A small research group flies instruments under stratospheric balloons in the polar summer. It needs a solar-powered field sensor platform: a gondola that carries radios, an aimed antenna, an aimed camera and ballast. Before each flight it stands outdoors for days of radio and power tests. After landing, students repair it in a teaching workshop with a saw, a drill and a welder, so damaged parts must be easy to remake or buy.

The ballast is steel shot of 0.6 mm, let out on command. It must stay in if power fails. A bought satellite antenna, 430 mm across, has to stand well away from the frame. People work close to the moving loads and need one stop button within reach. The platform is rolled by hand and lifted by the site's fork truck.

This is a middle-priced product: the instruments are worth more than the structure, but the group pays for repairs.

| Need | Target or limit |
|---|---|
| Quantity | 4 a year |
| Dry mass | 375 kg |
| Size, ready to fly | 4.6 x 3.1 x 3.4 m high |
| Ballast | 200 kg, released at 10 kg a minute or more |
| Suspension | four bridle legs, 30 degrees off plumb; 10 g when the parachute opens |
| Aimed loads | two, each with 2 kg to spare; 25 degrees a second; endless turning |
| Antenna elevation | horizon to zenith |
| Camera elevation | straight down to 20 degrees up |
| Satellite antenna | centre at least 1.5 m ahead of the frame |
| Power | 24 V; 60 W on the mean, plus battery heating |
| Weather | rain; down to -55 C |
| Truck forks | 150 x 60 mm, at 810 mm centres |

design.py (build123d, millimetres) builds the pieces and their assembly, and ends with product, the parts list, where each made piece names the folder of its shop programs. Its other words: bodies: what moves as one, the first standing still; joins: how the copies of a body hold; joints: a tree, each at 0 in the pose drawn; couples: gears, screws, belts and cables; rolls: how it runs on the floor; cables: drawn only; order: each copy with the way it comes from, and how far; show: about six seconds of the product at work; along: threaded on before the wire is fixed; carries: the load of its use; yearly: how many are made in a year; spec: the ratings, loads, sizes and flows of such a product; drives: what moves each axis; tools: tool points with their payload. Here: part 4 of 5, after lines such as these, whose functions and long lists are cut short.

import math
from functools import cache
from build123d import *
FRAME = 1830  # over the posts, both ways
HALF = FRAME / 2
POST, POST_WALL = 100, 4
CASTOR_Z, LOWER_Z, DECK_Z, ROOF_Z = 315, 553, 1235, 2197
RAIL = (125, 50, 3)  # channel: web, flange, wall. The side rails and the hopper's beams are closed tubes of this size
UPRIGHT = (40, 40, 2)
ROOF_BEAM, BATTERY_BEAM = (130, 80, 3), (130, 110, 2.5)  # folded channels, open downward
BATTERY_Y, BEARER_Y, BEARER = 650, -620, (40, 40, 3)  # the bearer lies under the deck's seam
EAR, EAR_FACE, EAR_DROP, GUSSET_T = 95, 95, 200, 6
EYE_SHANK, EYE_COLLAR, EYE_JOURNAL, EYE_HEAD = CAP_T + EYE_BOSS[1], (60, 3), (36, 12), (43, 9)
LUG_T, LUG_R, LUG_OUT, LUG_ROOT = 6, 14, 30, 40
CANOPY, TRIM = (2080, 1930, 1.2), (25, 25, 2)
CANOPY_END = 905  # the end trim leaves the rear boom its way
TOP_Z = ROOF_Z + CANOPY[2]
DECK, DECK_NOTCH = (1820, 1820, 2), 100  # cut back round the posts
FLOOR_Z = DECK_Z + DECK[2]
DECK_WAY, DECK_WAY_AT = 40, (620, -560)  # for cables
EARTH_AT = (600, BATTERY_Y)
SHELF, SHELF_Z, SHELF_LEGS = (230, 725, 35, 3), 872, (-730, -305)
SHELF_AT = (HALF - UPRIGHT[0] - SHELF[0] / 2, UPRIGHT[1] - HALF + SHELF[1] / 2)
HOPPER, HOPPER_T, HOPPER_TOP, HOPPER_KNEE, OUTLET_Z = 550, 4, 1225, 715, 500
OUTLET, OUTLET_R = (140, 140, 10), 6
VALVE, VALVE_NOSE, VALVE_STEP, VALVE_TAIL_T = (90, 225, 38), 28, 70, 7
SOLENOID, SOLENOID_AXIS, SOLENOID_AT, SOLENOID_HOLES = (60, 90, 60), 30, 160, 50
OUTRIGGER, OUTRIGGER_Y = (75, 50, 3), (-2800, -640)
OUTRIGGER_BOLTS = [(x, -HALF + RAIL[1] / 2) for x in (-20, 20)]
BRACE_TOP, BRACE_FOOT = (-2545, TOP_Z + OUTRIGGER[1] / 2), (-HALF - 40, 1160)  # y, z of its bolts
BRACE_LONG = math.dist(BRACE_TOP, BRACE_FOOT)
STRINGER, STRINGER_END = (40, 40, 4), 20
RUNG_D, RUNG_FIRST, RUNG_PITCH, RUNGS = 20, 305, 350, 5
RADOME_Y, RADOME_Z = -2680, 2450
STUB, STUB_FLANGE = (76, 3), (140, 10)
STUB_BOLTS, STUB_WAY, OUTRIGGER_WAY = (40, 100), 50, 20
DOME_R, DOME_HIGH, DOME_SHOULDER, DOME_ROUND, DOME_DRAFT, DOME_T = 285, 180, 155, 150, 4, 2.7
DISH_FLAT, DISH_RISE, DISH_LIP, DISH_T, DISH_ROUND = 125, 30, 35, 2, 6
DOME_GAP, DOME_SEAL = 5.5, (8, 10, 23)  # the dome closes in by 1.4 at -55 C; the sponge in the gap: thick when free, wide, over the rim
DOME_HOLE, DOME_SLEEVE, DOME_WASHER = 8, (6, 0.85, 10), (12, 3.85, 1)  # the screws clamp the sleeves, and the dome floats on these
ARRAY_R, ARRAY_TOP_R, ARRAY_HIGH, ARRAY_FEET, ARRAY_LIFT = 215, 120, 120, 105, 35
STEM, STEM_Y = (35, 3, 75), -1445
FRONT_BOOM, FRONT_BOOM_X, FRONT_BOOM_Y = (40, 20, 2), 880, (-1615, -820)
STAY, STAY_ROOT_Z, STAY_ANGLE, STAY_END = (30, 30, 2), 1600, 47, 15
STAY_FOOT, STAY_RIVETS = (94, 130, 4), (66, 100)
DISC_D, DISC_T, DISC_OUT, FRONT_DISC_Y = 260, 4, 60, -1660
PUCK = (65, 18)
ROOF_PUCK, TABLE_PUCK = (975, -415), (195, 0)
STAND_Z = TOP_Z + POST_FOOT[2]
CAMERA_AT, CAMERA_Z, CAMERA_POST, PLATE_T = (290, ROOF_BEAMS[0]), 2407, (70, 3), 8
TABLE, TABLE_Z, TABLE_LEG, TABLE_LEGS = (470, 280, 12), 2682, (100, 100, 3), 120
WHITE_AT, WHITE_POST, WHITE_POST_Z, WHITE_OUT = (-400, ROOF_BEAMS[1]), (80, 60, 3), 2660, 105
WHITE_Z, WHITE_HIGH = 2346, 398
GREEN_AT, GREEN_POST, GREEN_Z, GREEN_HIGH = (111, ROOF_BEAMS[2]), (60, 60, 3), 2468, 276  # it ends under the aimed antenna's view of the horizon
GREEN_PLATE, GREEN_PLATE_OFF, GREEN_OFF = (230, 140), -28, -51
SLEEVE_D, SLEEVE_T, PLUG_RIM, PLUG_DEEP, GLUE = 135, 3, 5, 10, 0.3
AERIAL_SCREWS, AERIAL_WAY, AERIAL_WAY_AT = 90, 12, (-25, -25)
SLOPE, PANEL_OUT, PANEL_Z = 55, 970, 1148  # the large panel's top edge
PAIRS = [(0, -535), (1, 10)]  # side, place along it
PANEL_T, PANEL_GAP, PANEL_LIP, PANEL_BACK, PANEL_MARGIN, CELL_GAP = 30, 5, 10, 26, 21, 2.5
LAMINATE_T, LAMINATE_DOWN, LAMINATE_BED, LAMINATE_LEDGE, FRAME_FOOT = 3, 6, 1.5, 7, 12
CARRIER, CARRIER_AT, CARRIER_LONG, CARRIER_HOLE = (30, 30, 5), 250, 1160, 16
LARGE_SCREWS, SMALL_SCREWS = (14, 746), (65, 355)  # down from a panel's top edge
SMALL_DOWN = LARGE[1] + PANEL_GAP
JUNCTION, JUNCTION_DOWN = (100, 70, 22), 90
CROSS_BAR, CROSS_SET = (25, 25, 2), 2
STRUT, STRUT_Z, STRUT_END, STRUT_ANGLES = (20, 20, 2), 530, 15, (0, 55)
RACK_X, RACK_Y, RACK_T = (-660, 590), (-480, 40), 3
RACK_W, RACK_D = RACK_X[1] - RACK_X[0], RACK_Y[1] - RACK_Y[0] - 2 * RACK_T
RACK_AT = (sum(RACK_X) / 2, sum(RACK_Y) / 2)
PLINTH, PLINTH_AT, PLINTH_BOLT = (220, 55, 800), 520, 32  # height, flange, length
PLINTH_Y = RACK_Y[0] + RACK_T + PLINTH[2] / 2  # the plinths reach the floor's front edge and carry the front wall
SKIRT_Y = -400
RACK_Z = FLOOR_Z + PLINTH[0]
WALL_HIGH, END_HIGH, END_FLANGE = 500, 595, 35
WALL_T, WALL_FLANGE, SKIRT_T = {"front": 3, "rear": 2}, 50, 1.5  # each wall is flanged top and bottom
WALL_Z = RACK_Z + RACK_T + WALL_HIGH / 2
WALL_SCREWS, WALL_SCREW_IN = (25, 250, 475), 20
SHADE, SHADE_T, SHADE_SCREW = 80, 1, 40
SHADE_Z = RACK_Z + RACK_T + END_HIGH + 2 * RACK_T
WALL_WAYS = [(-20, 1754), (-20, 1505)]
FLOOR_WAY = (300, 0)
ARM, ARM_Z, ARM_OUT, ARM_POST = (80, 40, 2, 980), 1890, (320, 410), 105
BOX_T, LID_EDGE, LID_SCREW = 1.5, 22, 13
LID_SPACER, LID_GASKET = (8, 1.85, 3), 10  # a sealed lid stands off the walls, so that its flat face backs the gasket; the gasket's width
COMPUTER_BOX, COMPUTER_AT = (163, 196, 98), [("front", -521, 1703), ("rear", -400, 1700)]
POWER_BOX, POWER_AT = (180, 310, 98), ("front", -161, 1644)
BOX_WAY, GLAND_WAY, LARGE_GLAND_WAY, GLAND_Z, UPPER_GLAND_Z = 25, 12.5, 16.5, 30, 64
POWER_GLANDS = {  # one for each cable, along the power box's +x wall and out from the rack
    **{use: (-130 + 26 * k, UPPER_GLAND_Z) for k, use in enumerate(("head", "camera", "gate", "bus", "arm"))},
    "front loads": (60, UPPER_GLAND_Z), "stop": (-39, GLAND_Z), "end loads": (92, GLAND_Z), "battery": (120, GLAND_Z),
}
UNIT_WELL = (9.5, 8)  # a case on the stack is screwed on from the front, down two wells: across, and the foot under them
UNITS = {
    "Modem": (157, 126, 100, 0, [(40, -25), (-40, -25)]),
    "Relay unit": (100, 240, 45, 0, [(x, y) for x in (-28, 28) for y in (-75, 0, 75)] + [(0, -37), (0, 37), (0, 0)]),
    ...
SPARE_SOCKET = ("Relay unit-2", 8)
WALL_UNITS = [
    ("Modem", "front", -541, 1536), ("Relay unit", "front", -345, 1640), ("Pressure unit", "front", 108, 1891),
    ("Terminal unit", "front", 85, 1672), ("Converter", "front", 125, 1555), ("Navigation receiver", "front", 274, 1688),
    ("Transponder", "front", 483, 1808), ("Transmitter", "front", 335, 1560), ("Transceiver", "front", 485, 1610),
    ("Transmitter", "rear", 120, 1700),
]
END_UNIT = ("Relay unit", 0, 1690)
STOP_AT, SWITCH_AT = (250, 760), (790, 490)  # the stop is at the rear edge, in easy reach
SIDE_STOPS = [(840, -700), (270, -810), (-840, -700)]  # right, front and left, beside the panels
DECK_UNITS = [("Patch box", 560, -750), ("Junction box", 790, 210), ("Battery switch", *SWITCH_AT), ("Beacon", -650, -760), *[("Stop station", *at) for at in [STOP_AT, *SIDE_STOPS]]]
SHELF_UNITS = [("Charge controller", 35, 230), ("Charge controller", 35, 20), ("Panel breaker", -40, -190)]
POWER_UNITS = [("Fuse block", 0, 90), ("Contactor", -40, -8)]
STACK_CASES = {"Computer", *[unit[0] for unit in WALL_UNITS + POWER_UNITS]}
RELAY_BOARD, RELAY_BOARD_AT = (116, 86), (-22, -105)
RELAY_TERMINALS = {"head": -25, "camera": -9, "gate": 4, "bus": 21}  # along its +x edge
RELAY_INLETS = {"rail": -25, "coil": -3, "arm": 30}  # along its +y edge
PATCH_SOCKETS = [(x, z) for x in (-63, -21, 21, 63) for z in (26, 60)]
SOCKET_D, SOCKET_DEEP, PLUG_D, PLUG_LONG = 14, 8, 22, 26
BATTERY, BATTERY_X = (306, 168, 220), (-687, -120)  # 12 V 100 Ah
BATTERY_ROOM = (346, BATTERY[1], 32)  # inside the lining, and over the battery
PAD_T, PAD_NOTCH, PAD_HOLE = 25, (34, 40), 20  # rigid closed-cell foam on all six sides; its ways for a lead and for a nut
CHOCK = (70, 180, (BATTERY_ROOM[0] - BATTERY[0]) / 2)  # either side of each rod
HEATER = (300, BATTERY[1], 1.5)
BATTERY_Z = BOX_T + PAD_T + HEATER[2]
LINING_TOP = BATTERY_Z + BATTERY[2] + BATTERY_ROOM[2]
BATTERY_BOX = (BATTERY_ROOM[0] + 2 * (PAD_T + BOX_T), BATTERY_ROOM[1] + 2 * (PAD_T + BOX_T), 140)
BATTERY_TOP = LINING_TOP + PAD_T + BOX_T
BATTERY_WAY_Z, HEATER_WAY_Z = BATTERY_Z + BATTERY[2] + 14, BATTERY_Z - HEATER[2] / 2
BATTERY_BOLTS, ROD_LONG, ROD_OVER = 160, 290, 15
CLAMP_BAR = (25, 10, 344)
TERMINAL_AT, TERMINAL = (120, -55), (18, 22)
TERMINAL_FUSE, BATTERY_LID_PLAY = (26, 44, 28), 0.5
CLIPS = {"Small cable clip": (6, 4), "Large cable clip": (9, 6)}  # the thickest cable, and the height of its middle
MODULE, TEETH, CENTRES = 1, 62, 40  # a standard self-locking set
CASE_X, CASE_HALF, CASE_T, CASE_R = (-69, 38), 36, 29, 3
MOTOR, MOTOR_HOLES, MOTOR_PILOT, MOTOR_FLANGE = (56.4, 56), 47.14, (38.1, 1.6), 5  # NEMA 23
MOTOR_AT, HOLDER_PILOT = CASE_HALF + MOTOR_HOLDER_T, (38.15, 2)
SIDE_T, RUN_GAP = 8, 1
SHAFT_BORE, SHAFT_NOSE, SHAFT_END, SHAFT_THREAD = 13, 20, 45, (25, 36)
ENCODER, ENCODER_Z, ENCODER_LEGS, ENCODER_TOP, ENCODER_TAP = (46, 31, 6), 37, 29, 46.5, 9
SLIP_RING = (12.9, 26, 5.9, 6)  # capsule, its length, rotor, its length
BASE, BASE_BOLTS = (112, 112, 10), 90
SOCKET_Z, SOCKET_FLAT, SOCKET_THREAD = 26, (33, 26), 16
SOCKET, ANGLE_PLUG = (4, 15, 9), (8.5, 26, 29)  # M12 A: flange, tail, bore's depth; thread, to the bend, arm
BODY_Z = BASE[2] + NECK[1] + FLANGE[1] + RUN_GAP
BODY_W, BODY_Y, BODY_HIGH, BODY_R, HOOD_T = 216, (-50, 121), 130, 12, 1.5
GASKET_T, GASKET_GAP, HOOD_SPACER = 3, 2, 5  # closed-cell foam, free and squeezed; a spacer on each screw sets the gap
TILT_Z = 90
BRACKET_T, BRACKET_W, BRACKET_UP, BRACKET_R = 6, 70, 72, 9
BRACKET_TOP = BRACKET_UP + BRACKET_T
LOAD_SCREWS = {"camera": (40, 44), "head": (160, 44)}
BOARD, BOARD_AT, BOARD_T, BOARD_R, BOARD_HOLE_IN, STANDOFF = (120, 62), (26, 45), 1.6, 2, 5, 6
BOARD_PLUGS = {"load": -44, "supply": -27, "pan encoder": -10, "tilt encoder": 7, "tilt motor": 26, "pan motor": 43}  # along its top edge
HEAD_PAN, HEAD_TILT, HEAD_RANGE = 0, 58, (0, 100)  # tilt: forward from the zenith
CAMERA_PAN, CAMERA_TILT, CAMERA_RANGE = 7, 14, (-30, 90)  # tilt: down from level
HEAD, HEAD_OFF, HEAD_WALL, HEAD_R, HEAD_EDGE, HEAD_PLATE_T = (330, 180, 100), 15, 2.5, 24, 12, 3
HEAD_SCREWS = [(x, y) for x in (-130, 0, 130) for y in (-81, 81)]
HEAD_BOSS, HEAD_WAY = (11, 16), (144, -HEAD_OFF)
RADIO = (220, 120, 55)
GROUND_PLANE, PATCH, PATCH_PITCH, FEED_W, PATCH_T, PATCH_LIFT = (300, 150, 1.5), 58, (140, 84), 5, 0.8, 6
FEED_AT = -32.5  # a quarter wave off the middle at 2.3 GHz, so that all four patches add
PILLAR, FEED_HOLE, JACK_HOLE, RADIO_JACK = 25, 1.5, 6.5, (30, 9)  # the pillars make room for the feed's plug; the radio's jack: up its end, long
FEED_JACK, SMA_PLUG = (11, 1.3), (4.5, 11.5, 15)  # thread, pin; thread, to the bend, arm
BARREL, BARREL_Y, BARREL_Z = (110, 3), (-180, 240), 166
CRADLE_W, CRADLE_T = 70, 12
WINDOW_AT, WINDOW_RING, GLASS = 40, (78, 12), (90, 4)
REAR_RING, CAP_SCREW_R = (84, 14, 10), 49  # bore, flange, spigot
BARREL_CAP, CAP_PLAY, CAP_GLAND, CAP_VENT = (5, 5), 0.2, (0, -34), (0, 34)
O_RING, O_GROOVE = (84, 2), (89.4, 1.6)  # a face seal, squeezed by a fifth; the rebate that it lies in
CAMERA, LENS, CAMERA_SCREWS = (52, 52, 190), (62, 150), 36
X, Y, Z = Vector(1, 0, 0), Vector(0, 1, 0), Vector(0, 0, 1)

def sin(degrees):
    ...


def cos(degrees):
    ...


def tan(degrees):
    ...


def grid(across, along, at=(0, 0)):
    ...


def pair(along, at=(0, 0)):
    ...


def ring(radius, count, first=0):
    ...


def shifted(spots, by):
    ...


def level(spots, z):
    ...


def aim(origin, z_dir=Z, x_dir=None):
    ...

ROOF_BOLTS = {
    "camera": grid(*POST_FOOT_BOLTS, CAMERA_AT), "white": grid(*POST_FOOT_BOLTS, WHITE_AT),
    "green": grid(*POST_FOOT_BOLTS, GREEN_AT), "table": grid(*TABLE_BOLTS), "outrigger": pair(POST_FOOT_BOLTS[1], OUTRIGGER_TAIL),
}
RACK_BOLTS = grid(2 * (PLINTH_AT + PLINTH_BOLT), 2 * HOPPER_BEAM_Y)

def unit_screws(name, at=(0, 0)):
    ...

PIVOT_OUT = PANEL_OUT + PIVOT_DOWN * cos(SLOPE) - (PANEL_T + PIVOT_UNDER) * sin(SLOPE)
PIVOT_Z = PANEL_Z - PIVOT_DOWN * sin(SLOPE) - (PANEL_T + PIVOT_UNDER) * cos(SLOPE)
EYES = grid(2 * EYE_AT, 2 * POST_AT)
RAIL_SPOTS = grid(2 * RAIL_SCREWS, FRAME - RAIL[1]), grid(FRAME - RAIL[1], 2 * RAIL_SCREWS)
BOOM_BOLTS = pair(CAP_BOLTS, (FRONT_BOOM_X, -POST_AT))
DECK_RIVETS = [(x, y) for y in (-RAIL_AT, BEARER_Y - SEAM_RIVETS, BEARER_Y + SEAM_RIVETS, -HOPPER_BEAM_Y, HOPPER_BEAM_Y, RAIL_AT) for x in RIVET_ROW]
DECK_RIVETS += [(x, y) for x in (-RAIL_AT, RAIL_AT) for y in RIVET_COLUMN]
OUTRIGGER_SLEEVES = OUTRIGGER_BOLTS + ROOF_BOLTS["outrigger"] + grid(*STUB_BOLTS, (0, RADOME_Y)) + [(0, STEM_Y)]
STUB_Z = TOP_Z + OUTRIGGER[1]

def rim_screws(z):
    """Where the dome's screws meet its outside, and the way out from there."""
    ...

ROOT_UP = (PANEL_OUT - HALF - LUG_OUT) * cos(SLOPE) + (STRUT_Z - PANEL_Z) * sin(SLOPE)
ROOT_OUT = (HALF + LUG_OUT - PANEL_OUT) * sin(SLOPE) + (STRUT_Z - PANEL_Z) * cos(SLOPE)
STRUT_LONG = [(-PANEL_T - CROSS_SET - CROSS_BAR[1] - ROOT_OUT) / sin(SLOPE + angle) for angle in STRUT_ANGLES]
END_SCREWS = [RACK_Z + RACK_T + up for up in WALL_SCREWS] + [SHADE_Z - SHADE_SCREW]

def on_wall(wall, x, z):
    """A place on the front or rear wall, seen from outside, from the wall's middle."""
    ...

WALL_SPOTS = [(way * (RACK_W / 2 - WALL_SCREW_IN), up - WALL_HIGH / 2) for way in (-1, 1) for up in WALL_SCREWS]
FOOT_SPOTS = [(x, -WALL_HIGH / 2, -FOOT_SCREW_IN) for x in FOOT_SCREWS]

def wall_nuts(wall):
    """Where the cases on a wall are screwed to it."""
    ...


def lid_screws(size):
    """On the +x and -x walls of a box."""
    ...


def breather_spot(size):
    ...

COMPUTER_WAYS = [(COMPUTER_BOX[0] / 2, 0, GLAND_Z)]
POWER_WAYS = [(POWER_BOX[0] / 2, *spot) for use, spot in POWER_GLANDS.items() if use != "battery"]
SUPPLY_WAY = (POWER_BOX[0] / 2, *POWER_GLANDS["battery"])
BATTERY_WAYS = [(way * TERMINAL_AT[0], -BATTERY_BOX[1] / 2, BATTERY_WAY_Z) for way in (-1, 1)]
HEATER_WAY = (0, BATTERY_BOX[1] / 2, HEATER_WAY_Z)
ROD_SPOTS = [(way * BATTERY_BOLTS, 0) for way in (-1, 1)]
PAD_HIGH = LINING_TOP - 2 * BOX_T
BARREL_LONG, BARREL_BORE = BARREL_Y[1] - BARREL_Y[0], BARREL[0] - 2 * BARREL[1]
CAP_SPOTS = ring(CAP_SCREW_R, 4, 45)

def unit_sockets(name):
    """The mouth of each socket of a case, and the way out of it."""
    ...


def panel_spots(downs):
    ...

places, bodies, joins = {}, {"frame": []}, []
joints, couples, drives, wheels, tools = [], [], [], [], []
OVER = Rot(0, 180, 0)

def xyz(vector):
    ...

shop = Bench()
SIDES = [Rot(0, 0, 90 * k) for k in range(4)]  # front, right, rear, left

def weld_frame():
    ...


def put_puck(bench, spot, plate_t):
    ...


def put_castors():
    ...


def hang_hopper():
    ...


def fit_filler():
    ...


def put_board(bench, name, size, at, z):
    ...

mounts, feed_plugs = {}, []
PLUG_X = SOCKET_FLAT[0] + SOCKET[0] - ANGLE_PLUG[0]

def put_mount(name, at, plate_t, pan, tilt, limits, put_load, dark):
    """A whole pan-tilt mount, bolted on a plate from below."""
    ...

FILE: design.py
def put_head(load, bracket):
    head = load.moved(Pos(0, HEAD_OFF, BRACKET_TOP))
    load.put(bracket)
    head.put("Head plate")
    head.put("Head radio", (0, 0, HEAD_PLATE_T))
    load.screw("Button screw M5x16", level(grid(*LOAD_SCREWS["head"]), BRACKET_UP), -Z)
    at_radio = head.moved(aim((SMA_PLUG[0] - RADIO[0] / 2 - RADIO_JACK[1], 0, HEAD_PLATE_T + RADIO_JACK[0]), -X, Z))
    at_radio.put("Feed plug", travel=15)  # only its nut turns as it is screwed on
    head.screw("Pillar", level(grid(*PATCH_PITCH), HEAD_PLATE_T + RADIO[2]))
    face = Pos(0, 0, HEAD_PLATE_T + RADIO[2] + PILLAR + GROUND_PLANE[2])
    ground, array = head.aside(face), head.moved(face)
    ground.put("Ground plane", (0, 0, -GROUND_PLANE[2]))
    jack = ground.put("Feed jack", (FEED_AT, 0, 0), travel=20)
    ground.screw("Jack nut", [(FEED_AT, 0, -GROUND_PLANE[2])], -Z)
    at_feed = ground.moved(aim((FEED_AT, 0, SMA_PLUG[0] - FEED_JACK[0]), -Z, -X))
    at_feed.put("Feed plug", travel=15)
    feed_plugs.extend([at_radio, at_feed])
    head.fit("ground plane", ground, Z, 60)
    array.screw("Patch spacer", grid(*PATCH_PITCH))
    array.put("Patch array", (0, 0, PATCH_LIFT), solder=jack)
    array.screw("Button screw M3x16", level(grid(*PATCH_PITCH), PATCH_LIFT + PATCH_T))
    head.gland([HEAD_WAY], -Z, HEAD_PLATE_T)
    cover = head.put("Head cover", (0, 0, HEAD_PLATE_T))
    head.screw("Tapping screw 3.5x13", HEAD_SCREWS, -Z)
    tools.append({"on": cover, "at": head.point(0, 0, HEAD_PLATE_T + HEAD[2] / 2), "payload_kg": 2})


def put_camera(load, bracket):
    tube = load.moved(aim((0, BARREL_Y[1], BARREL_Z), -Y, X))
    barrel = tube.put("Barrel", (0, 0, REAR_RING[1]))
    for _, y in pair(LOAD_SCREWS["camera"][1]):
        load.put("Cradle", aim((0, y + CRADLE_T / 2, BRACKET_TOP), -Y, X), -Z, weld=barrel)
    z = BARREL_LONG - WINDOW_AT
    window_ring = tube.put("Window ring", (0, 0, z - WINDOW_RING[1]), glue=barrel)
    tube.put("Window", (0, 0, z - GLASS[1]), glue=window_ring)
    tube.put("Rear ring", way=-Z, glue=barrel)
    back = tube.aside(Pos(0, 0, -BARREL_CAP[0]))
    back.put("Barrel cap")
    back.put("O ring", (0, 0, BARREL_CAP[0] + O_GROOVE[1] / 2), travel=20)
    back.put("Camera", (0, 0, sum(BARREL_CAP)))
    back.screw("Sealing washer", grid(CAMERA_SCREWS, CAMERA_SCREWS), -Z)
    back.screw("Cap screw M4x20", level(grid(CAMERA_SCREWS, CAMERA_SCREWS), -0.8), -Z)
    back.screw("Gland", [CAP_GLAND], -Z)
    back.screw("Vent plug", [CAP_VENT], -Z)
    tube.fit("camera insert", back, -Z, BARREL_LONG)
    tube.screw("Button screw M4x12", level(CAP_SPOTS, -BARREL_CAP[0]), -Z)
    load.put(bracket, way=-Z)
    load.screw("Button screw M5x16", level(grid(*LOAD_SCREWS["camera"]), BRACKET_UP), -Z)
    tools.append({"on": barrel, "at": load.point(0, 0, BARREL_Z), "payload_kg": 2})


def put_knees(bench, out, z, y, weld):
    for way, to in zip((1, -1), weld):
        bench.put("Knee", aim((way * out, y + way * GUSSET_T / 2, z), Y * -way, X * way), X * way, weld=to)


def put_cylinder_antenna(bench, colour, high):
    bench.put("Sleeve base")
    bench.put("Helix element", (0, 0, PLUG_RIM + PLUG_DEEP))
    bench.screw("Cap screw M5x30", level(pair(AERIAL_SCREWS), -PLATE_T), -Z)
    sleeve = bench.put(f"{colour} sleeve", (0, 0, PLUG_RIM), travel=high, glue=f"Sleeve base-{len(places['Sleeve base'])}")
    bench.put(f"{colour} cap", Pos(0, 0, high) * OVER, glue=sleeve)


def fit_roof():
    x, y = CANOPY[0] / 2, CANOPY[1] / 2
    for name, way in (("Front", -1), ("Rear", 1)):
        half = shop.aside(Pos(0, 0, ROOF_Z))
        sheet = half.put(f"{name} canopy")
        half.put("Canopy edge", aim((-way * x, way * y, 0), X * way, Y * -way), -Z, weld=sheet)
        for end in (-1, 1):
            half.put("Canopy end", aim((end * x, (way + end) * CANOPY_END / 2, 0), Y * -end, X * -end), -Z, weld=sheet)
        shop.fit(f"{name.lower()} canopy", half)
    for side in SIDES:
        shop.moved(side).bolt(6, 16, level(RAIL_SPOTS[0][::2], TOP_Z), Z, CANOPY[2] + RAIL[2], "Button screw", side=[Y * RAIL[1], Z * -RAIL[0] * 1.5, Y * -3 * RAIL[1]])
    for k, (x, y) in enumerate(EYES, 1):
        eye = shop.moved(Pos(x, y, ROOF_Z) * Rot(0, 0, math.copysign(45, x * y)))
        eye.step([eye.copy("Eye bolt"), eye.copy("Eye ring", body=f"eye {k}")], Z, EYE_SHANK + 10)
        eye.joint(f"eye {k}", "frame", (0, 0, EYE_COLLAR[1] + EYE_JOURNAL[1] / 2), Z)
    put_puck(shop, (*ROOF_PUCK, TOP_Z), CANOPY[2])

    def stand(name, group):
        shop.fit(f"{name} post", group, Z, 100)
        shop.screw("Bolt M8x16", level(ROOF_BOLTS[name], ROOF_Z - ROOF_BEAM[2]), -Z, 2 * RAIL[0])

    post = shop.aside(Pos(*CAMERA_AT))
    tube = post.put("Camera post", (0, 0, STAND_Z))
    post.put("Post foot", (0, 0, TOP_Z), -Z, weld=tube)
    post.put("Camera plate", (0, 0, CAMERA_Z - PLATE_T), weld=tube)
    stand("camera", post)

    table = shop.aside()
    foot = table.put("Table foot", (0, 0, TOP_Z))
    legs = [table.put("Table leg", (way * TABLE_LEGS, 0, STAND_Z), weld=foot) for way in (1, -1)]
    top = table.put("Table top", (0, 0, TABLE_Z - TABLE[2]), weld=legs)
    for y in (-1, 1):
        put_knees(table, TABLE_LEGS + TABLE_LEG[0] / 2, TABLE_Z - TABLE[2], y * (TABLE_LEG[1] - GUSSET_T) / 2, [[leg, top] for leg in legs])
    put_puck(table, (*TABLE_PUCK, TABLE_Z), TABLE[2])
    stand("table", table)

    post = shop.aside(Pos(*WHITE_AT))
    tube = post.put("White post", (0, 0, STAND_Z))
    post.put("Post foot", (0, 0, TOP_Z), -Z, weld=tube)
    shelf = post.put("Antenna shelf", (0, -WHITE_OUT, WHITE_Z - PLATE_T), -Y, weld=tube)
    post.put("Knee", aim((GUSSET_T / 2, -WHITE_POST[1] / 2, WHITE_Z - PLATE_T), -X, -Y) * Pos(0, 0, -WHITE_POST[0] / 4), -Y, weld=[tube, shelf])
    put_cylinder_antenna(post.moved(Pos(0, -WHITE_OUT, WHITE_Z)), "White", WHITE_HIGH)
    stand("white", post)

    post = shop.aside(Pos(*GREEN_AT))
    tube = post.put("Green post", (0, 0, STAND_Z))
    post.put("Post foot", (0, 0, TOP_Z), -Z, weld=tube)
    top = post.put("Green plate", (GREEN_PLATE_OFF, 0, GREEN_Z - PLATE_T), weld=tube)
    put_knees(post, GREEN_POST[0] / 2, GREEN_Z - PLATE_T, 0, [[tube, top]] * 2)
    put_cylinder_antenna(post.moved(Pos(GREEN_OFF, 0, GREEN_Z)), "Green", GREEN_HIGH)
    stand("green", post)

    put_mount("head", (0, 0, TABLE_Z), TABLE[2], HEAD_PAN, HEAD_TILT, HEAD_RANGE, put_head, True)
    put_mount("camera", (*CAMERA_AT, CAMERA_Z), PLATE_T, CAMERA_PAN, CAMERA_TILT, CAMERA_RANGE, put_camera, False)

    boom = shop.aside(Pos(FRONT_BOOM_X, 0, 0))
    tube = boom.put("Front boom", aim((0, FRONT_BOOM_Y[1], TOP_Z + FRONT_BOOM[1] / 2), -Y, X))
    root, rise = Vector(0, -HALF - STAY_FOOT[2] - LUG_OUT, STAY_ROOT_Z), Vector(0, -cos(STAY_ANGLE), sin(STAY_ANGLE))
    boom.screw("Strut sleeve", [(0, y, TOP_Z) for _, y in BOOM_BOLTS], Z, 30, weld=tube)
    stay = boom.put("Stay", aim(root - rise * STAY_END, rise, X.cross(rise)), -Z, weld=tube)
    boom.screw("Stay sleeve", [root - X * STAY[1] / 2], X, 40, weld=stay)
    disc = (0, FRONT_DISC_Y, TOP_Z - DISC_T)
    boom.put("Antenna disc", disc, -Z, weld=tube)
    put_puck(boom, (0, disc[1], TOP_Z), DISC_T)
    shop.fit("front boom", boom, -Y, 300)
    shop.screw("Bolt M8x40", level(BOOM_BOLTS, TOP_Z + FRONT_BOOM[1]))
    shop.bolt(8, 50, [root + X * (FRONT_BOOM_X + STAY[1] / 2)], X, STAY[1] + LUG_T)


def fit_outrigger():
    w, h, _ = OUTRIGGER
    arm = shop.aside()
    tube = arm.put("Outrigger", aim((0, OUTRIGGER_Y[1], TOP_Z + h / 2), -Y, X))
    arm.screw("Outrigger sleeve", level(OUTRIGGER_SLEEVES, TOP_Z), Z, 60, weld=tube)
    arm.screw("Brace sleeve", [(-w / 2, *BRACE_TOP)], X, 100, weld=tube)
    arm.put("Stem", (0, STEM_Y, STUB_Z), weld=tube)
    arm.screw("Outrigger bush", [(0, RADOME_Y, TOP_Z)], -Z, snap=tube)
    arm.screw("Outrigger bush", [(0, RADOME_Y, STUB_Z)], Z, snap=tube)
    shop.fit("outrigger", arm, Z, 100)
    shop.bolt(8, 70, level(OUTRIGGER_BOLTS, TOP_Z + h), Z, h + CANOPY[2] + RAIL[2])
    shop.bolt(8, 70, level(ROOF_BOLTS["outrigger"], TOP_Z + h), Z, h + CANOPY[2] + ROOF_BEAM[2], reach=2 * RAIL[0])
    foot, top = Vector(0, *BRACE_FOOT), Vector(0, *BRACE_TOP)
    ladder = shop.aside(aim(foot, top - foot, X))
    stringers = [ladder.put("Stringer", aim((-w / 2, STRINGER[1] / 2, -STRINGER_END), Z, -X))]
    rungs = ladder.step([ladder.copy("Rung", aim((-w / 2, -RUNG_D / 4, RUNG_FIRST + k * RUNG_PITCH), X), weld=stringers) for k in range(RUNGS)], X, 50)
    ladder.put("Stringer", aim((w / 2, STRINGER[1] / 2, BRACE_LONG + STRINGER_END), -Z, X), X, weld=rungs)
    shop.fit("brace", ladder, -Z, 150)
    shop.bolt(10, 100, [end + X * (w / 2 + STRINGER[2]) for end in (foot, top)], X, w + 2 * STRINGER[2])

    shop.put("Stub antenna", (0, STEM_Y, STUB_Z + STEM[2]))
    shop.screw("Bolt M8x140", [(0, STEM_Y, TOP_Z)], -Z)

    radome = shop.aside(Pos(0, RADOME_Y, 0))
    tube = radome.put("Stub tube", (0, 0, STUB_Z + STUB_FLANGE[1]))
    radome.put("Stub flange", (0, 0, STUB_Z), -Z, weld=tube)
    radome.put("Stub flange", (0, 0, RADOME_Z - STUB_FLANGE[1]), weld=tube)
    dish = radome.moved(Pos(0, 0, RADOME_Z))
    pan = dish.put("Dish")
    for spot, out in rim_screws(DISH_RISE):
        dish.screw("Clinch nut M4", [spot - out * (DOME_T + DOME_GAP + DISH_T)], -out, press=pan)
    dish.screw("Deck grommet", [(0, 0, DISH_T)], snap=pan)
    dish.screw("Bolt M8x12", level(grid(*STUB_BOLTS), DISH_T))
    dish.put("Satellite array", (0, 0, DISH_T))
    dish.screw("Bolt M6x12", ring(ARRAY_FEET, 3), -Z)
    dish.put("Dome seal", (0, 0, DISH_RISE), travel=200, glue=pan)
    dish.put("Dome", (0, 0, DISH_RISE), travel=200)
    for spot, out in rim_screws(DISH_RISE):
        lip = spot - out * (DOME_T + DOME_GAP)
        dish.screw("Dome sleeve", [lip], out)
        dish.screw("Dome washer", [lip + out * DOME_SLEEVE[2]], out)
        dish.screw("Button screw M4x16", [lip + out * (DOME_SLEEVE[2] + DOME_WASHER[2])], out)
    shop.fit("radome", radome, Z, 100)
    shop.screw("Bolt M8x60", level(grid(*STUB_BOLTS, (0, RADOME_Y)), TOP_Z), -Z)


plugs, boxes = {}, {}


def put_unit(bench, name, at, z, under=0, way=Z, side=None):
    """A bought case with its plugs. Two screws hold it: on the stack from the front, into clinch nuts, and else from under its sheet."""
    case = bench.moved(Pos(*at, z))
    parts = [case.copy(name)] + ([case.copy("Stop button", (0, 0, UNITS[name][2]))] if name == "Stop station" else [])
    copy = case.step(parts, way, 200)[0]
    if name in STACK_CASES:
        case.screw("Cap screw M5x16", level(unit_screws(name), UNIT_WELL[1]), Z, UNITS[name][2] + 12)
    else:
        case.screw("Cap screw M5x12", level(unit_screws(name), -under), -Z, side=side)
    plugs[copy] = [case.moved(aim(mouth + out * PLUG_LONG, out)) for mouth, out in unit_sockets(name)]
    for k, (mouth, out) in enumerate(unit_sockets(name)):
        case.screw("Socket cap" if (copy, k) == SPARE_SOCKET else "Plug", [mouth], out, press=copy)  # plugs and caps lock by a bayonet ring
    if name == "Patch box":
        case.screw("Socket cap", [(x, -UNITS[name][1] / 2, up) for x, up in PATCH_SOCKETS], -Y, press=copy)


def at_lid_screws(bench, name, size, out, **ties):
    """Pieces that seat so far outside a box's side walls, or inside them."""
    for way in (-1, 1):
        bench.screw(name, [(x + way * out, y, z) for x, y, z in lid_screws(size) if x * way > 0], X * (way if out >= 0 else -way), **ties)


def put_sealed_box(bench, name, size, ways):
    shell = bench.aside()
    box = shell.put(f"{name} box")
    for way in (-1, 1):
        shell.put(f"{name} end", aim((0, way * size[1] / 2, BOX_T), Y * -way, X * way), Y * way, 20, weld=box)
    at_lid_screws(shell, "Clinch nut M4", size, -BOX_T, press=box)
    at_lid_screws(shell, "Lid spacer", size, 0, glue=box)
    shell.screw("Breather", [breather_spot(size)], -X, snap=box)
    for gland, spots in ways.items():
        shell.gland(spots, X, BOX_T, [Z * size[2]], gland)
    bench.fit(f"shell of {box}", shell, Z, 100)


def put_lid(bench, name, size):
    """It is pressed down on its gasket while the screws go in."""
    cover = bench.aside(Pos(0, 0, size[2] + GASKET_GAP))
    sheet = cover.put(f"{name} lid", Pos(0, 0, BOX_T) * OVER)
    cover.put(f"{name} gasket", (0, 0, -GASKET_T), -Z, 40, glue=sheet)
    bench.fit(f"{sheet} with gasket", cover, Z, 160)
    at_lid_screws(bench, "Button screw M4x10", size, LID_SPACER[2] + BOX_T)


def fit_deck():
    shop.put("Front deck plate", (0, 0, DECK_Z), [Z * 4, Y * DECK_NOTCH, X * FRAME])
    deck = shop.put("Deck plate", (0, 0, DECK_Z), [Z * 4, Y * -DECK_NOTCH, X * FRAME])
    shop.screw("Deck rivet", level(DECK_RIVETS, FLOOR_Z))
    shop.screw("Deck grommet", [(*DECK_WAY_AT, FLOOR_Z)], snap=deck)
    shop.bolt(6, 16, [(*EARTH_AT, FLOOR_Z)], Z, DECK[2] + BATTERY_BEAM[2])
    for x in BATTERY_X:
        put_battery(shop.moved(Pos(x, BATTERY_Y, FLOOR_Z)), f"battery at {x}")


def put_battery(bay, name):
    """Each rod is locked to box, deck and beam between two nuts, and stays when the battery is changed."""
    shell = bay.aside()
    box = shell.put("Battery box")
    at_lid_screws(shell, "Clinch nut M4", BATTERY_BOX, -BOX_T, press=box)
    shell.screw("Box grommet", BATTERY_WAYS, -Y, snap=box)
    shell.screw("Box grommet", [HEATER_WAY], Y, snap=box)
    bay.fit(f"box of {name}", shell, Z, 100)
    top, middle = BATTERY_Z + BATTERY[2], 2 * BOX_T + PAD_HIGH / 2
    bay.screw("Rod", level(ROD_SPOTS, top + CLAMP_BAR[1] + ROD_OVER), Z, 30)
    bay.screw("Plain nut M8", level(ROD_SPOTS, BOX_T), Z, ROD_LONG)
    bay.screw("Nut M8", level(ROD_SPOTS, -DECK[2] - BATTERY_BEAM[2]), -Z, 300)
    for pad, way in (("Front pad", -1), ("Side pad", 1)):
        bay.put(pad, aim((0, way * BATTERY_ROOM[1] / 2, middle), Y * way, X * -way), travel=310, glue=box)
    ends = {way: bay.put("End pad", aim((way * BATTERY_ROOM[0] / 2, 0, middle), X * way, Y), travel=310, glue=box) for way in (-1, 1)}
    pad = bay.put("Floor pad", (0, 0, BOX_T), travel=310, glue=box)
    for way, end in ends.items():
        spots = pair(BATTERY_ROOM[1] - CHOCK[0], (way * BATTERY[0] / 2, 0))
        bay.step([bay.copy("Chock", aim(spot, X * way, Y), glue=end) for spot in level(spots, BOX_T + PAD_T + CHOCK[1] / 2)], Z, 310)
    bay.put("Heater mat", (0, 0, BOX_T + PAD_T), travel=310, glue=pad)
    battery = bay.put("Battery", (0, 0, BATTERY_Z), travel=310)
    bay.put("Clamp bar", aim((-CLAMP_BAR[2] / 2, 0, top + CLAMP_BAR[1] / 2), X, Y))
    bay.screw("Nut M8", level(ROD_SPOTS, top + CLAMP_BAR[1]), Z, 60)
    bay.put("Terminal fuse", (*TERMINAL_AT, top), travel=70, clamp=battery)
    cover = bay.aside()
    sheet = cover.put("Battery lid", Pos(0, 0, BATTERY_TOP) * OVER)
    cover.put("Lid pad", (0, 0, LINING_TOP), -Z, 200, glue=sheet)
    bay.fit(f"lid of {name}", cover, Z, 200)
    at_lid_screws(bay, "Button screw M4x6", BATTERY_BOX, BOX_T)

def fit_rack():
    rack = shop.aside()
    floor = rack.put("Rack floor", (*RACK_AT, RACK_Z))
    middle = FLOOR_Z + PLINTH[0] / 2
    plinths = [rack.put(name, aim((way * PLINTH_AT, PLINTH_Y, middle), X * way, Z), -Z, weld=floor) for name, way in (("Left plinth", -1), ("Plinth", 1))]
    rack.put("Skirt", aim((0, SKIRT_Y + SKIRT_T, middle), -Y, X), -Y, weld=[floor, *plinths])
    ends = [rack.moved(aim((x, RACK_AT[1], RACK_Z + RACK_T + END_HIGH / 2), X * way, Y * way)).put("Rack end", way=Y, weld=floor) for x, way in zip(RACK_X, (1, -1))]
    for x, way, end in zip(RACK_X, (-1, 1), ends):
        for side in (-1, 1):
            rack.screw("Clinch nut M5", [(x - way * WALL_SCREW_IN, RACK_AT[1] + side * (RACK_D / 2 - RACK_T), z) for z in END_SCREWS], Y * -side, press=end)
        rack.screw("Rack bush", [(x, RACK_AT[1], ARM_Z)], X * way, snap=end)
    rack.screw("Rack bush", level(shifted([FLOOR_WAY], RACK_AT), RACK_Z + RACK_T), snap=floor)
    outside = rack.moved(aim((RACK_X[1], RACK_AT[1], 0), X, Y))
    outside.screw("Clinch nut M5", level(unit_screws(END_UNIT[0], END_UNIT[1:]), -RACK_T), -Z, press=ends[1])
    put_unit(outside, END_UNIT[0], END_UNIT[1:], 0)

    for name, way, arm_out in zip(("front", "rear"), (-1, 1), ARM_OUT):
        seat = aim((RACK_AT[0], RACK_AT[1] + way * RACK_D / 2, WALL_Z), Y * way, X * -way)
        wall, t = rack.aside(seat), WALL_T[name]
        sheet = wall.put(f"{name.title()} wall")
        tip = Vector(-RACK_W / 2 - arm_out, on_wall(name, 0, ARM_Z)[1], t + ARM[1] / 2)
        arm = wall.put("Rack arm", aim(tip, X, Y), weld=sheet)
        if name == "rear":
            wall.put("Arm post", aim(tip - Vector(UPRIGHT[0] / 2, ARM[0] / 2), Y, X), -X, weld=arm)
        wall.screw("Clinch nut M5", wall_nuts(name), -Z, press=sheet)
        wall.screw("Clinch nut M5", [(x, y + t, z) for x, y, z in FOOT_SPOTS], Y, press=sheet)
        for at in COMPUTER_AT:
            if at[0] == name:
                box = boxes[name] = wall.moved(Pos(*on_wall(*at), t))
                put_sealed_box(box, "Computer", COMPUTER_BOX, {"Gland": COMPUTER_WAYS})
                put_unit(box, "Computer", (0, 0), BOX_T)
                put_lid(box, "Computer", COMPUTER_BOX)
        if POWER_AT[0] == name:
            wall.screw("Rack bush", level([on_wall(name, x, z) for x, z in WALL_WAYS], t), snap=sheet)
            box = boxes["power"] = wall.moved(Pos(*on_wall(*POWER_AT), t))
            put_sealed_box(box, "Power", POWER_BOX, {"Gland": POWER_WAYS, "Large gland": [SUPPLY_WAY]})
            for unit, x, y in POWER_UNITS:
                put_unit(box, unit, (x, y), BOX_T)
            put_board(box, "Relay board", RELAY_BOARD, RELAY_BOARD_AT, BOX_T)
            put_lid(box, "Power", POWER_BOX)
        for unit, where, x, z in WALL_UNITS:
            if where == name:
                put_unit(wall, unit, on_wall(where, x, z), t)
        rack.fit(f"{name} wall", wall, Y * way, 100)
        rack.moved(seat).screw("Button screw M5x10", level(WALL_SPOTS, t))
        rack.moved(seat).screw("Button screw M5x10", [(x, y - RACK_T, z) for x, y, z in FOOT_SPOTS], -Y)
    rack.put("Sun shade", Pos(*RACK_AT, SHADE_Z) * OVER, travel=100)
    for way in (-1, 1):
        rack.screw("Button screw M5x10", [(RACK_AT[0] + x, RACK_AT[1] + way * (RACK_D / 2 + SHADE_T), SHADE_Z - SHADE_SCREW) for x, _ in WALL_SPOTS[::len(WALL_SCREWS)]], Y * way)
    shop.fit("rack", rack, [Z * 6, X * 2200])
    shop.screw("Bolt M8x20", level(RACK_BOLTS, DECK_Z - RAIL[2]), -Z, 2 * RAIL[0])
    shop.screw("Nut M8", level(RACK_BOLTS, FLOOR_Z + RACK_T))
    for name, x, y in DECK_UNITS:
        over_shelf = [Z * -150, X * 400] if (x, y) == SIDE_STOPS[0] else None  # its screws come in between side rail and shelf
        put_unit(shop, name, (x, y), FLOOR_Z, DECK[2], side=over_shelf)
    for name, x, y in SHELF_UNITS:
        case = shop.moved(Pos(*SHELF_AT, 0))
        put_unit(case, name, (x, y), SHELF_Z, SHELF[3], X)


slopes = []


def hang_panels():
    for k, along in PAIRS:
        side = shop.moved(SIDES[k] * Pos(along, 0, 0))
        slope = Pos(0, -PANEL_OUT, PANEL_Z) * Rot(SLOPE, 0, 0)
        pair_of = side.aside(slope)
        left = pair_of.put("Left panel rail", aim((-CARRIER_AT, -CARRIER_LONG, -PANEL_T), Y, -Z))
        bars = []
        for angle, long in zip(STRUT_ANGLES, STRUT_LONG):
            bars.append(pair_of.put("Cross bar", aim((-CARRIER_AT, ROOT_UP - long * cos(SLOPE + angle), -PANEL_T - CROSS_SET - CROSS_BAR[1] / 2), X, Y), X, weld=left))
        pair_of.put("Right panel rail", aim((CARRIER_AT, -CARRIER_LONG, -PANEL_T), Y, X), X, weld=bars)
        for name, angle, bar, way in zip(("Level strut", "Rising strut"), STRUT_ANGLES, bars, (-1, 1)):
            out = Vector(0, -cos(SLOPE + angle), sin(SLOPE + angle))
            root = Vector(way * (LUG_T + STRUT[1]) / 2, ROOT_UP, ROOT_OUT)
            tube = pair_of.put(name, aim(root - out * STRUT_END, out, X.cross(out)), -Z, weld=bar)
            pair_of.screw("Strut sleeve", [root - X * way * STRUT[1] / 2], X * way, 30, weld=tube)
        for name, down, screws in (("Large", 0, LARGE_SCREWS), ("Small", SMALL_DOWN, SMALL_SCREWS)):
            panel = pair_of.moved(Pos(0, -down, 0))
            frame = panel.copy(f"{name} panel frame")
            seal = panel.copy(f"{name} edge seal", glue=frame)
            glass = panel.copy(f"{name} laminate", glue=seal)
            junction = panel.copy(f"{name} junction box", Pos(0, -JUNCTION_DOWN, -LAMINATE_DOWN) * OVER, glue=glass)
            panel.step([frame, seal, glass, panel.copy(f"{name} cells", glue=glass), junction])
            panel.screw("Bolt M6x12", level(panel_spots(screws), -PANEL_T - CARRIER[2]), -Z)
        side.fit(f"panel pair {k + 1}", pair_of, -Y, 300)
        for way in (-1, 1):
            side.bolt(8, 25, [(way * (CARRIER_AT + CARRIER[2]), -PIVOT_OUT, PIVOT_Z)], X * way, CARRIER[2] + LUG_T)
        side.bolt(8, 60, [(LUG_T / 2 + STRUT[1], -HALF - LUG_OUT, STRUT_Z)], X, LUG_T + 2 * STRUT[1])
        slopes.append(side.moved(slope))


rear_disc = weld_frame()
put_castors()
hang_hopper()
fit_roof()
put_puck(rear_disc, (0, 0, DISC_T), DISC_T)
fit_deck()
fit_rack()
fit_filler()
fit_outrigger()
hang_panels()


# ---- Cables
# Rails
#   Solar       each panel pair in series, 50 V 2.7 A, through the panel breaker to its own charge controller; 1 mm2
#   Charge      each controller by 1 mm2 to a 10 A fuse in the junction box, and on by 1.5 mm2 to a 15 A fuse in the battery switch
#   Battery     24 V 100 Ah from two batteries in series, each with a 60 A fuse on its plus post; 16 mm2 to the battery switch,
#               and from its 20 A fuse 2.5 mm2 to the fuse block
#   Heaters     24 V 0.83 A each, from a 3 A fuse in the junction box to the mat under each battery; 0.5 mm2
#   Loads       24 V 8 A at most, two 7.5 A fuses of the fuse block to the two relay units, which switch computers, radios, pressure unit and
#               terminal unit; 0.75 mm2. One reads the charge current, by a lead with a 2 A fuse in the junction box
#   Drives      24 V 6 A, a 7.5 A fuse of the fuse block to contactor to relay board, which has a relay for each mount and two in series for the gate.
#               The end relay unit feeds the contactor's coil through the four stop buttons: it or any of them makes both mounts and the gate go dead
#   12 V 2 A    converter to the front transmitter
#   5 V 0.5 A   a regulator on each controller board, for its processor, bus driver and encoders
#   Earth       battery minus to one stud on the frame; the bolted groups are bonded to it through bolt seats that are masked for painting
# Budget, for flights in the polar summer
#   Supply      270 W of panels give 105 W on the mean of a turn, and 140 W at float
#   Always on   39 W: relay units, pressure unit, navigation receiver, one computer, command transceiver and modem
#   In turns    19 W on the mean: satellite array a sixth of the time, one transmitter a quarter; mounts, camera, head and 5 W of coils a tenth,
#               and switched off in between, while the worms hold; the transponder only when low
#   Heaters     40 W at most, which keeps the batteries 33 K above the frame; their lining gives them a time constant of 12 hours
# Drives and sensors
#   Pan and tilt motors, 1.4 A a phase   two DRV8871 bridges each on the mount's controller board; motor leads inside the hood
#   Pan and tilt encoders                SPI inputs of the same board; encoder leads inside the hood
#   Each mount, 24 V 2.5 A and RS-485    relay K3 or K4 of the relay board, on a line from the front relay unit; four-pin mount plug, slip ring (three ways a pole), controller board
#   Head radio and camera                24 V and RS-485 from the controller board, through the hollow tilt shaft and a gland
#   Gate solenoid, 24 V 0.83 A           relay K2 arms it, on a line from the end relay unit, and K1 opens it, on one from the front unit; the thin lead over the deck rail.
#                                        The end unit reads both contacts back, and drops K2 and the contactor when a drop outlasts its time
#   Stop buttons                         all four in series with the contactor's coil; the lead through the rack and over the deck to the rear one,
#                                        and on round the deck's edge to those at the right, front and left
#   Radome                               24 V and data from the modem
#   Telemetry                            the two relay units share one data bus, and each feeds the data socket of one transmitter
#   Antennas                             coaxial leads: stub to transponder, cylinders to transmitters,
#                                        four pucks to the navigation receiver, hanging wire to the transceiver, patch array to the head radio
# Each battery lead and the earth lead is one core; every other cable has its return in the same sheath, and is drawn as one
cables = []
PALE, BLACK, RED, TEAL = "white plastic", "black rubber", "red plastic", "#3a9a8a plastic"
SWEEP = 150  # the most that a cable leaves a corner by
CLIP_PITCH = 250
FRONT_OF_STACK, OVER_EDGE = -670, CANOPY[1] / 2 + 25
COIL_Y, COIL_Z = (-610, -450), 1800
ON_ROOF, UNDER_RAIL, ON_DECK = TOP_Z + 4, ROOF_Z - RAIL[0] - 35, FLOOR_Z + 6
run = shop.run


def clip(name, middle, up, along, on):
    """A bonded clip round a cable whose middle is here."""
    x, y, z = Vector(middle)
    between_plinths = z < RACK_Z and abs(x) < PLINTH_AT and SKIRT_Y < y < PLINTH_Y + PLINTH[2] / 2
    way = [Z * 60, Y * 250, Z * 300, Y * 800] if between_plinths else up  # in from the rear, over what stands on the deck
    joins.append([on, shop.put(name, aim(Vector(middle) - up * CLIPS[name][1], up, along), way, 15), "glue"])


def cable(d, finish, *runs):
    """A cable that sweeps round each corner of its runs, and is clipped where it lies straight on roof or deck."""
    corners = [corner for part in runs for corner in part]
    legs = [b - a for (_, a), (_, b) in zip(corners, corners[1:])]
    room = [leg.length * (0.9 if k in (0, len(legs) - 1) else 0.5) for k, leg in enumerate(legs)]
    through = [(*corners[0], legs[0].normalized())]
    for k, (body, corner) in enumerate(corners[1:-1]):
        before, after, reach = legs[k].normalized(), legs[k + 1].normalized(), min(room[k], room[k + 1], SWEEP)
        turn = before.get_angle(after)
        crown = [(corner + (after - before).normalized() * reach * tan(turn / 4), (before + after).normalized())] if turn > 45 else []
        for spot, way in ((corner - before * reach, before), *crown, (corner + after * reach, after)):
            if (spot - through[-1][1]).length > 1:
                through.append((body, spot, way))
    through.append((*corners[-1], legs[-1].normalized()))
    for (_, a, way), (_, b, onward) in zip(through, through[1:]):
        if way.get_angle(onward) < 0.1 and (b - a).length > CLIP_PITCH / 5 and a.Z == b.Z and a.Z in (ON_ROOF, ON_DECK):
            count = math.ceil((b - a).length / CLIP_PITCH)
            for spot in (a + (b - a) * ((k + 0.5) / count) for k in range(count)):
                roof = "Front canopy-1" if spot.Y < 0 else "Rear canopy-1"
                floor = "Front deck plate-1" if spot.Y < BEARER_Y else "Deck plate-1"
                name, on = ("Small cable clip", roof) if a.Z == ON_ROOF else ("Large cable clip", floor)
                clip(name, spot, Z, way, on)
    cables.append({"d": d, "finish": finish, "through": [[body, xyz(spot), xyz(way)] for body, spot, way in through]})


def lead(unit, k, out=50):
    """Out of a unit's plug; on the front wall, until it is clear of the stack."""
    plug = plugs[unit][k]
    if plug.way(Z)[1] < -0.5:
        out = plug.point(0, 0, 0)[1] - FRONT_OF_STACK
    return plug.run((0, 0, 0), (0, 0, out))


def into(unit, k, out=50):
    return lead(unit, k, out)[::-1]


def hanging(*spots):
    """In front of the stack, by x and z."""
    return run(*[(x, FRONT_OF_STACK - 15, z) for x, z in spots])


def over_edge(x, way=-1):
    """Off the roof, round the front or rear edge, and in under the rail."""
    return run((x, way * (OVER_EDGE - 50), ON_ROOF), (x, way * OVER_EDGE, ON_ROOF), (x, way * OVER_EDGE, UNDER_RAIL), (x, way * (HALF - POST), UNDER_RAIL))


def wire_mount(name):
    """The leads under the hood"""
    fixed, body, arm = mounts[name]
    pan_z, board_x, edge = SIDE_T + CASE_T, SIDE_T + STANDOFF + BOARD_T + 3 - BODY_W / 2, BOARD_AT[1] + BOARD[1] / 2 - 4
    tilt_x, motor_y = BODY_W / 2 - SIDE_T - CASE_T, MOTOR_AT + MOTOR[1] - 18
    plug = lambda use, z: body.run(*[(board_x, BOARD_AT[0] + BOARD_PLUGS[use], up) for up in (edge, z)])
    socket_z = BASE[2] + SOCKET_Z
    cable(4, BLACK, fixed.run((SOCKET_FLAT[0] - SOCKET[1], 0, socket_z), (0, 0, socket_z), (0, 0, BODY_Z + pan_z + SHAFT_END - SLIP_RING[1])))
    cable(4, BLACK, plug("supply", 116), body.run((0, 0, 116), (0, 0, pan_z + SHAFT_END + SLIP_RING[3])))
    cable(3, RED, plug("pan motor", 98), body.run((-CENTRES, motor_y, 90), (-CENTRES, motor_y, pan_z + MOTOR[0] / 2)))
    cable(3, RED, plug("tilt motor", 106), body.run((5, 58, 100), (10, motor_y, 55), (tilt_x - MOTOR[0] / 2, motor_y, 55)))
    cable(2.5, PALE, plug("pan encoder", 100), body.run((-50, 10, 100), (-48, 0, pan_z + ENCODER_Z + 3), (-ENCODER[0] / 2, 0, pan_z + ENCODER_Z + 3)))
    rim = lambda r: (tilt_x - ENCODER_Z - 3, r * cos(45), TILT_Z + r * sin(45))
    cable(2.5, PALE, plug("tilt encoder", 120), body.run(rim(ENCODER[0] / 2 + 18), rim(ENCODER[0] / 2)))
    inside = plug("load", 104) + body.run((-35, -40, 100), (5, -38, TILT_Z + 1), (5, 0, TILT_Z), (45, 0, TILT_Z))
    return inside + arm.run((BODY_W / 2, 0, 0)), arm


# The two mounts, from the relay board to what they carry
power = boxes["power"]
BOARD_EDGE, TERMINAL_Z = shifted([RELAY_BOARD_AT], [side / 2 for side in RELAY_BOARD])[0], BOX_T + STANDOFF + BOARD_T + 4


def through_gland(use, start, out=133, *onward):
    """Straight through a gland of the power box, from x = start to out in the box's axes, and on; or else away from the rack."""
    y, z = POWER_GLANDS[use]
    return power.run(*[(x, y, z) for x in (start, POWER_BOX[0] / 2 + 6, out)], *(onward or [(out, y, 170)]))


def from_relay_board(use):
    x, y = BOARD_EDGE[0], RELAY_BOARD_AT[1] + RELAY_TERMINALS[use]
    return power.run((x, y, TERMINAL_Z), (x + 16, y, TERMINAL_Z)) + through_gland(use, x + 30)


def to_mount(name, out, drop):
    """Up beside the pedestal, inside the sweep of what the mount carries, and into its angled plug."""
    x, z = PLUG_X + ANGLE_PLUG[1], BASE[2] + SOCKET_Z
    return mounts[name][0].run((x, -out, z - drop), (x, -out, z), (x, -ANGLE_PLUG[2], z))


cable(5, PALE, from_relay_board("head"), hanging((10, 1750), (250, 1960)), over_edge(440)[::-1], run((420, -300, ON_ROOF)), to_mount("head", 215, 390))
cable(5, PALE, from_relay_board("camera"), hanging((-20, 1800), (300, 2010)), run((490, -830, UNDER_RAIL), (520, -990, 2020), (640, -995, 1880), (790, -995, 1980), (790, -995, 2270), (620, -860, 2350)), to_mount("camera", 68, 130))
inside, arm = wire_mount("head")
cable(5, BLACK, inside, arm.run((HEAD_WAY[0], 0, 0), (HEAD_WAY[0], 0, BRACKET_TOP + 34), (RADIO[0] / 2, 0, BRACKET_TOP + 34)))
(at_radio, at_feed), (_, bend, tip) = feed_plugs, SMA_PLUG
rise = at_radio.at.inverse() * at_feed.at * Pos(0, 0, bend)
cable(2.5, "#b98a5e plastic", at_radio.run((tip, 0, bend), (rise.position.X, 0, bend)), at_feed.run((tip, 0, bend)))  # RG316
inside, arm = wire_mount("camera")
gland_z = BARREL_Z + CAP_GLAND[1]
cable(5, BLACK, inside, arm.run((150, 0, 0), (150, 60, 40), (70, 310, 110), (0, 315, gland_z), (0, 205, gland_z), (0, 180, BARREL_Z - CAMERA[1] / 2)))

# Gate and stop circuit
coil_z = OUTLET_Z - OUTLET[2] - VALVE[2] + VALVE_TAIL_T + 8
cable(3, BLACK, from_relay_board("gate"), run((100, -760, 1300), (210, -935, 1290), (305, -930, 1000), (490, -930, 650), (760, -930, 460), (740, -700, 470), (200, SOLENOID_AT, coil_z), (SOLENOID[0] / 2, SOLENOID_AT, coil_z)))
contactor_x, contactor_y = POWER_UNITS[1][1:]
floor_way, (way_x, way_z) = shifted([FLOOR_WAY], RACK_AT)[0], WALL_WAYS[1]
x, y = floor_way[0] - 14, floor_way[1]
to_stop = run((x, y, 1560), (x, y, ON_DECK), (x, 380, ON_DECK), (x, 485, ON_DECK + 40), (x, 590, ON_DECK), (x, STOP_AT[1] - UNITS["Stop station"][1] / 2, ON_DECK))
x, y = way_x - POWER_AT[1], way_z - POWER_AT[2]
cable(4, RED, through_gland("stop", contactor_x + 30, x, (x, y, GLAND_Z), (x, y, -20)), run((way_x, -400, way_z), (way_x + 60, -300, 1550)), to_stop)
stop_w, stop_h = [side / 2 for side in UNITS["Stop station"][:2]]
(right_x, right_y), (front_x, _), (left_x, left_y) = SIDE_STOPS
for stop_run in (
    [(STOP_AT[0] + stop_w, STOP_AT[1]), (864, STOP_AT[1]), (864, right_y + stop_h)],
    [(right_x - stop_w, right_y), (730, right_y), (730, -838), (front_x + stop_w, -838)],
    [(front_x - stop_w, -838), (-764, -838), (-764, left_y), (left_x + stop_w, left_y)],
):
    cable(4, RED, run(*level(stop_run, ON_DECK)))
cable(4, RED, power.run((contactor_x, POWER_UNITS[0][2] - 50, 25), (contactor_x, contactor_y + 40, 25)))
for d, use in ((4, "rail"), (3, "coil")):
    cable(d, RED, power.run(*[(RELAY_BOARD_AT[0] + RELAY_INLETS[use], y, TERMINAL_Z) for y in (contactor_y - 40, BOARD_EDGE[1])]))
from_board = power.run(*[(RELAY_BOARD_AT[0] + RELAY_INLETS["arm"], y, TERMINAL_Z) for y in (BOARD_EDGE[1], POWER_GLANDS["arm"][0])])
cable(5, BLACK, from_board, through_gland("arm", BOARD_EDGE[0] + 20), hanging((80, 1470), (520, 1460)), run((680, -660, 1500), (760, -400, 1650)), into("Relay unit-1", 8, 90))


# Panels, chargers and batteries
def from_panels(k):
    """The small panel feeds into the large one's junction box, and one lead leaves the pair."""
    back = -LAMINATE_DOWN - JUNCTION[2]
    cable(5, BLACK, slopes[k].run(*[(35, -JUNCTION_DOWN - down, z) for down, z in ((SMALL_DOWN, back), (SMALL_DOWN, -70), (SMALL_DOWN - 80, -70), (80, -70), (0, -70), (0, back))]))
    return slopes[k].run((-35, -JUNCTION_DOWN, back), (-35, -JUNCTION_DOWN, -70))


def pole(battery, way, *onward):
    x, y, z = BATTERY_X[battery] + way * TERMINAL_AT[0], BATTERY_Y + TERMINAL_AT[1] - (TERMINAL[0] / 2 if way < 0 else TERMINAL_FUSE[1] - TERMINAL_FUSE[0] / 2), FLOOR_Z + BATTERY_WAY_Z
    return run((x, y, z), (x, 515, z), (x, 445, z - 15), *[(x, *spot) for spot in onward])


cable(6, PALE, from_panels(0), run((-300, -950, 1020), (-20, -940, 970), (150, -940, 790), (400, -940, 700), (570, -940, 900), (540, -790, 920)), into("Panel breaker-1", 0))
cable(6, BLACK, from_panels(1), run((990, 200, 990), (960, 430, 1040), (945, 430, 1200), (945, -390, 1200), (940, -440, 1030), (940, -540, 740), (945, -850, 660), (935, -940, 650), (850, -945, 660), (600, -945, 780), (560, -760, 860)), into("Panel breaker-1", 1, 80))
cable(6, BLACK, lead("Panel breaker-1", 2, 70), run((570, -620, 880)), into("Charge controller-2", 0, 90))
cable(6, BLACK, lead("Panel breaker-1", 3, 50), run((580, -500, 860)), into("Charge controller-1", 0, 110))
for k, (unit, dx) in enumerate((("Charge controller-2", 8), ("Charge controller-1", -8))):
    x, y = DECK_WAY_AT[0] + dx, DECK_WAY_AT[1]
    cable(6, BLACK, lead(unit, 1, 84 - dx), run((x, y, 1040), (x, y, 1310), (x, y + 120, ON_DECK), (x + 10, 80, ON_DECK)), into("Junction box-1", k, 80 - dx))
cable(7, RED, lead("Junction box-1", 2, 55), into("Battery switch-1", 0, 45))
cable(9, BLACK, pole(0, 1), pole(1, -1)[::-1])
cable(9, BLACK, pole(0, -1, (490, ON_DECK)), run((520, 495, ON_DECK)), into("Battery switch-1", 3, 110))
cable(4, "green plastic", run((SWITCH_AT[0], SWITCH_AT[1] + UNITS["Battery switch"][1] / 2, ON_DECK), (SWITCH_AT[0], EARTH_AT[1], ON_DECK), (EARTH_AT[0] + 6, EARTH_AT[1], FLOOR_Z + 2.5)))
cable(9, RED, pole(1, 1, (470, ON_DECK)), run((520, 475, ON_DECK)), into("Battery switch-1", 2, 110))
for socket, x, y in zip((5, 4), BATTERY_X, (860, 835)):
    start, z = plugs["Junction box-1"][socket].point(0, 0, 0)[0], FLOOR_Z + HEATER_WAY_Z
    on_deck = run((start, 600, 1390), (start - 110, y, ON_DECK), (x + 150, y, ON_DECK))
    cable(4, RED, lead("Junction box-1", socket), on_deck, run((x, y, z), (x, BATTERY_Y + HEATER[1] / 2, z)))
way_x, way_z = WALL_WAYS[0]
fuses_x, supply_y = UNITS["Fuse block"][0] / 2, POWER_GLANDS["battery"][0]
cable(8, BLACK, lead("Battery switch-1", 1, 110), run((520, 440, ON_DECK), (floor_way[0], 420, ON_DECK), (*floor_way, ON_DECK), (*floor_way, 1620), (way_x + 6, -340, way_z + 10)), through_gland("battery", fuses_x, 147, (147, supply_y, -70))[::-1])

# The stack: Relay unit-1 is on its end, Relay unit-2 on its front
cable(5, PALE, through_gland("end loads", fuses_x, 133, (133, 104, -15), (133, 104, -130)), run((400, RACK_AT[1], ARM_Z), (720, RACK_AT[1], ARM_Z)), into("Relay unit-1", 2, 60))
on_fuses = power.run((fuses_x / 2, POWER_GLANDS["front loads"][0], BOX_T + UNITS["Fuse block"][2]))
cable(5, PALE, on_fuses, through_gland("front loads", fuses_x / 2), hanging((-60, 1840), (-220, 1850)), into("Relay unit-2", 5))
for name, wall, socket, via in (("Relay unit-2", "front", 1, run((-400, -650, 1690))), ("Relay unit-1", "rear", 5, run((720, 120, 1790), (300, 230, 1790), (-525, 200, 1720)))):
    cable(5, BLACK, boxes[wall].run(*[(x, 0, GLAND_Z) for x in (UNITS["Computer"][0] / 2, COMPUTER_BOX[0] / 2 + 2, COMPUTER_BOX[0] / 2 + 40)]), via[::-1], into(name, socket, 60))
for d, finish, start, via, end in (
    (5, BLACK, ("Relay unit-2", 0), hanging((-380, 1380), (-490, 1380)), ("Modem-1", 0)),
    (5, PALE, ("Relay unit-2", 2), hanging((-340, 1880), (-100, 1850), (80, 1780)), ("Pressure unit-1", 0)),
    (6, PALE, ("Relay unit-2", 3), hanging((-300, 1330), (-120, 1290), (60, 1420)), ("Converter-1", 0)),
    (5, TEAL, ("Relay unit-2", 4), hanging((-280, 1440), (-120, 1400), (-10, 1500)), ("Terminal unit-1", 0)),
    (6, RED, ("Converter-1", 1), hanging((190, 1310), (290, 1310)), ("Transmitter-1", 1)),
    (4, BLACK, ("Relay unit-2", 6), hanging((-345, 1350), (-100, 1270)) + run((335, -560, 1290)), ("Transmitter-1", 0)),
    (4, TEAL, ("Relay unit-2", 7), hanging((-345, 1990)) + run((640, -640, 1990), (740, -400, 1900)), ("Relay unit-1", 7)),
    (4, TEAL, ("Relay unit-1", 6), run((740, -60, 1560), (620, 200, 1500), (120, 130, 1500)), ("Transmitter-2", 0)),
    (5, PALE, ("Terminal unit-1", 2), hanging((90, 1800), (220, 1810)), ("Navigation receiver-1", 4)),
    (5, RED, ("Terminal unit-1", 3), hanging((200, 1480), (330, 1300)), ("Patch box-1", 0)),
    (5, TEAL, ("Transceiver-1", 0), hanging((420, 1400)), ("Patch box-1", 1)),
    (5, BLACK, ("Transceiver-1", 1), hanging((490, 1560), (600, 1400)), ("Patch box-1", 2)),
    (6, PALE, ("Relay unit-1", 0), run((720, -420, 1330), (660, -660, 1340)), ("Transceiver-1", 2)),
    (5, PALE, ("Relay unit-1", 1), run((720, -480, 1560), (660, -680, 1620)), ("Transponder-1", 1)),
    (5, PALE, ("Relay unit-1", 3), run((720, 10, 1450)), ("Junction box-1", 3)),
    (5, BLACK, ("Relay unit-1", 4), run((720, 150, 1560), (300, 240, 1480)), ("Transmitter-2", 1)),
):
    cable(d, finish, lead(*start), via, into(*end))
cable(5, PALE, from_relay_board("bus"), hanging((30, 1590)), into("Terminal unit-1", 1))

# Antennas
puck_r, puck_z = PUCK[0] / 2, PUCK[1] / 3
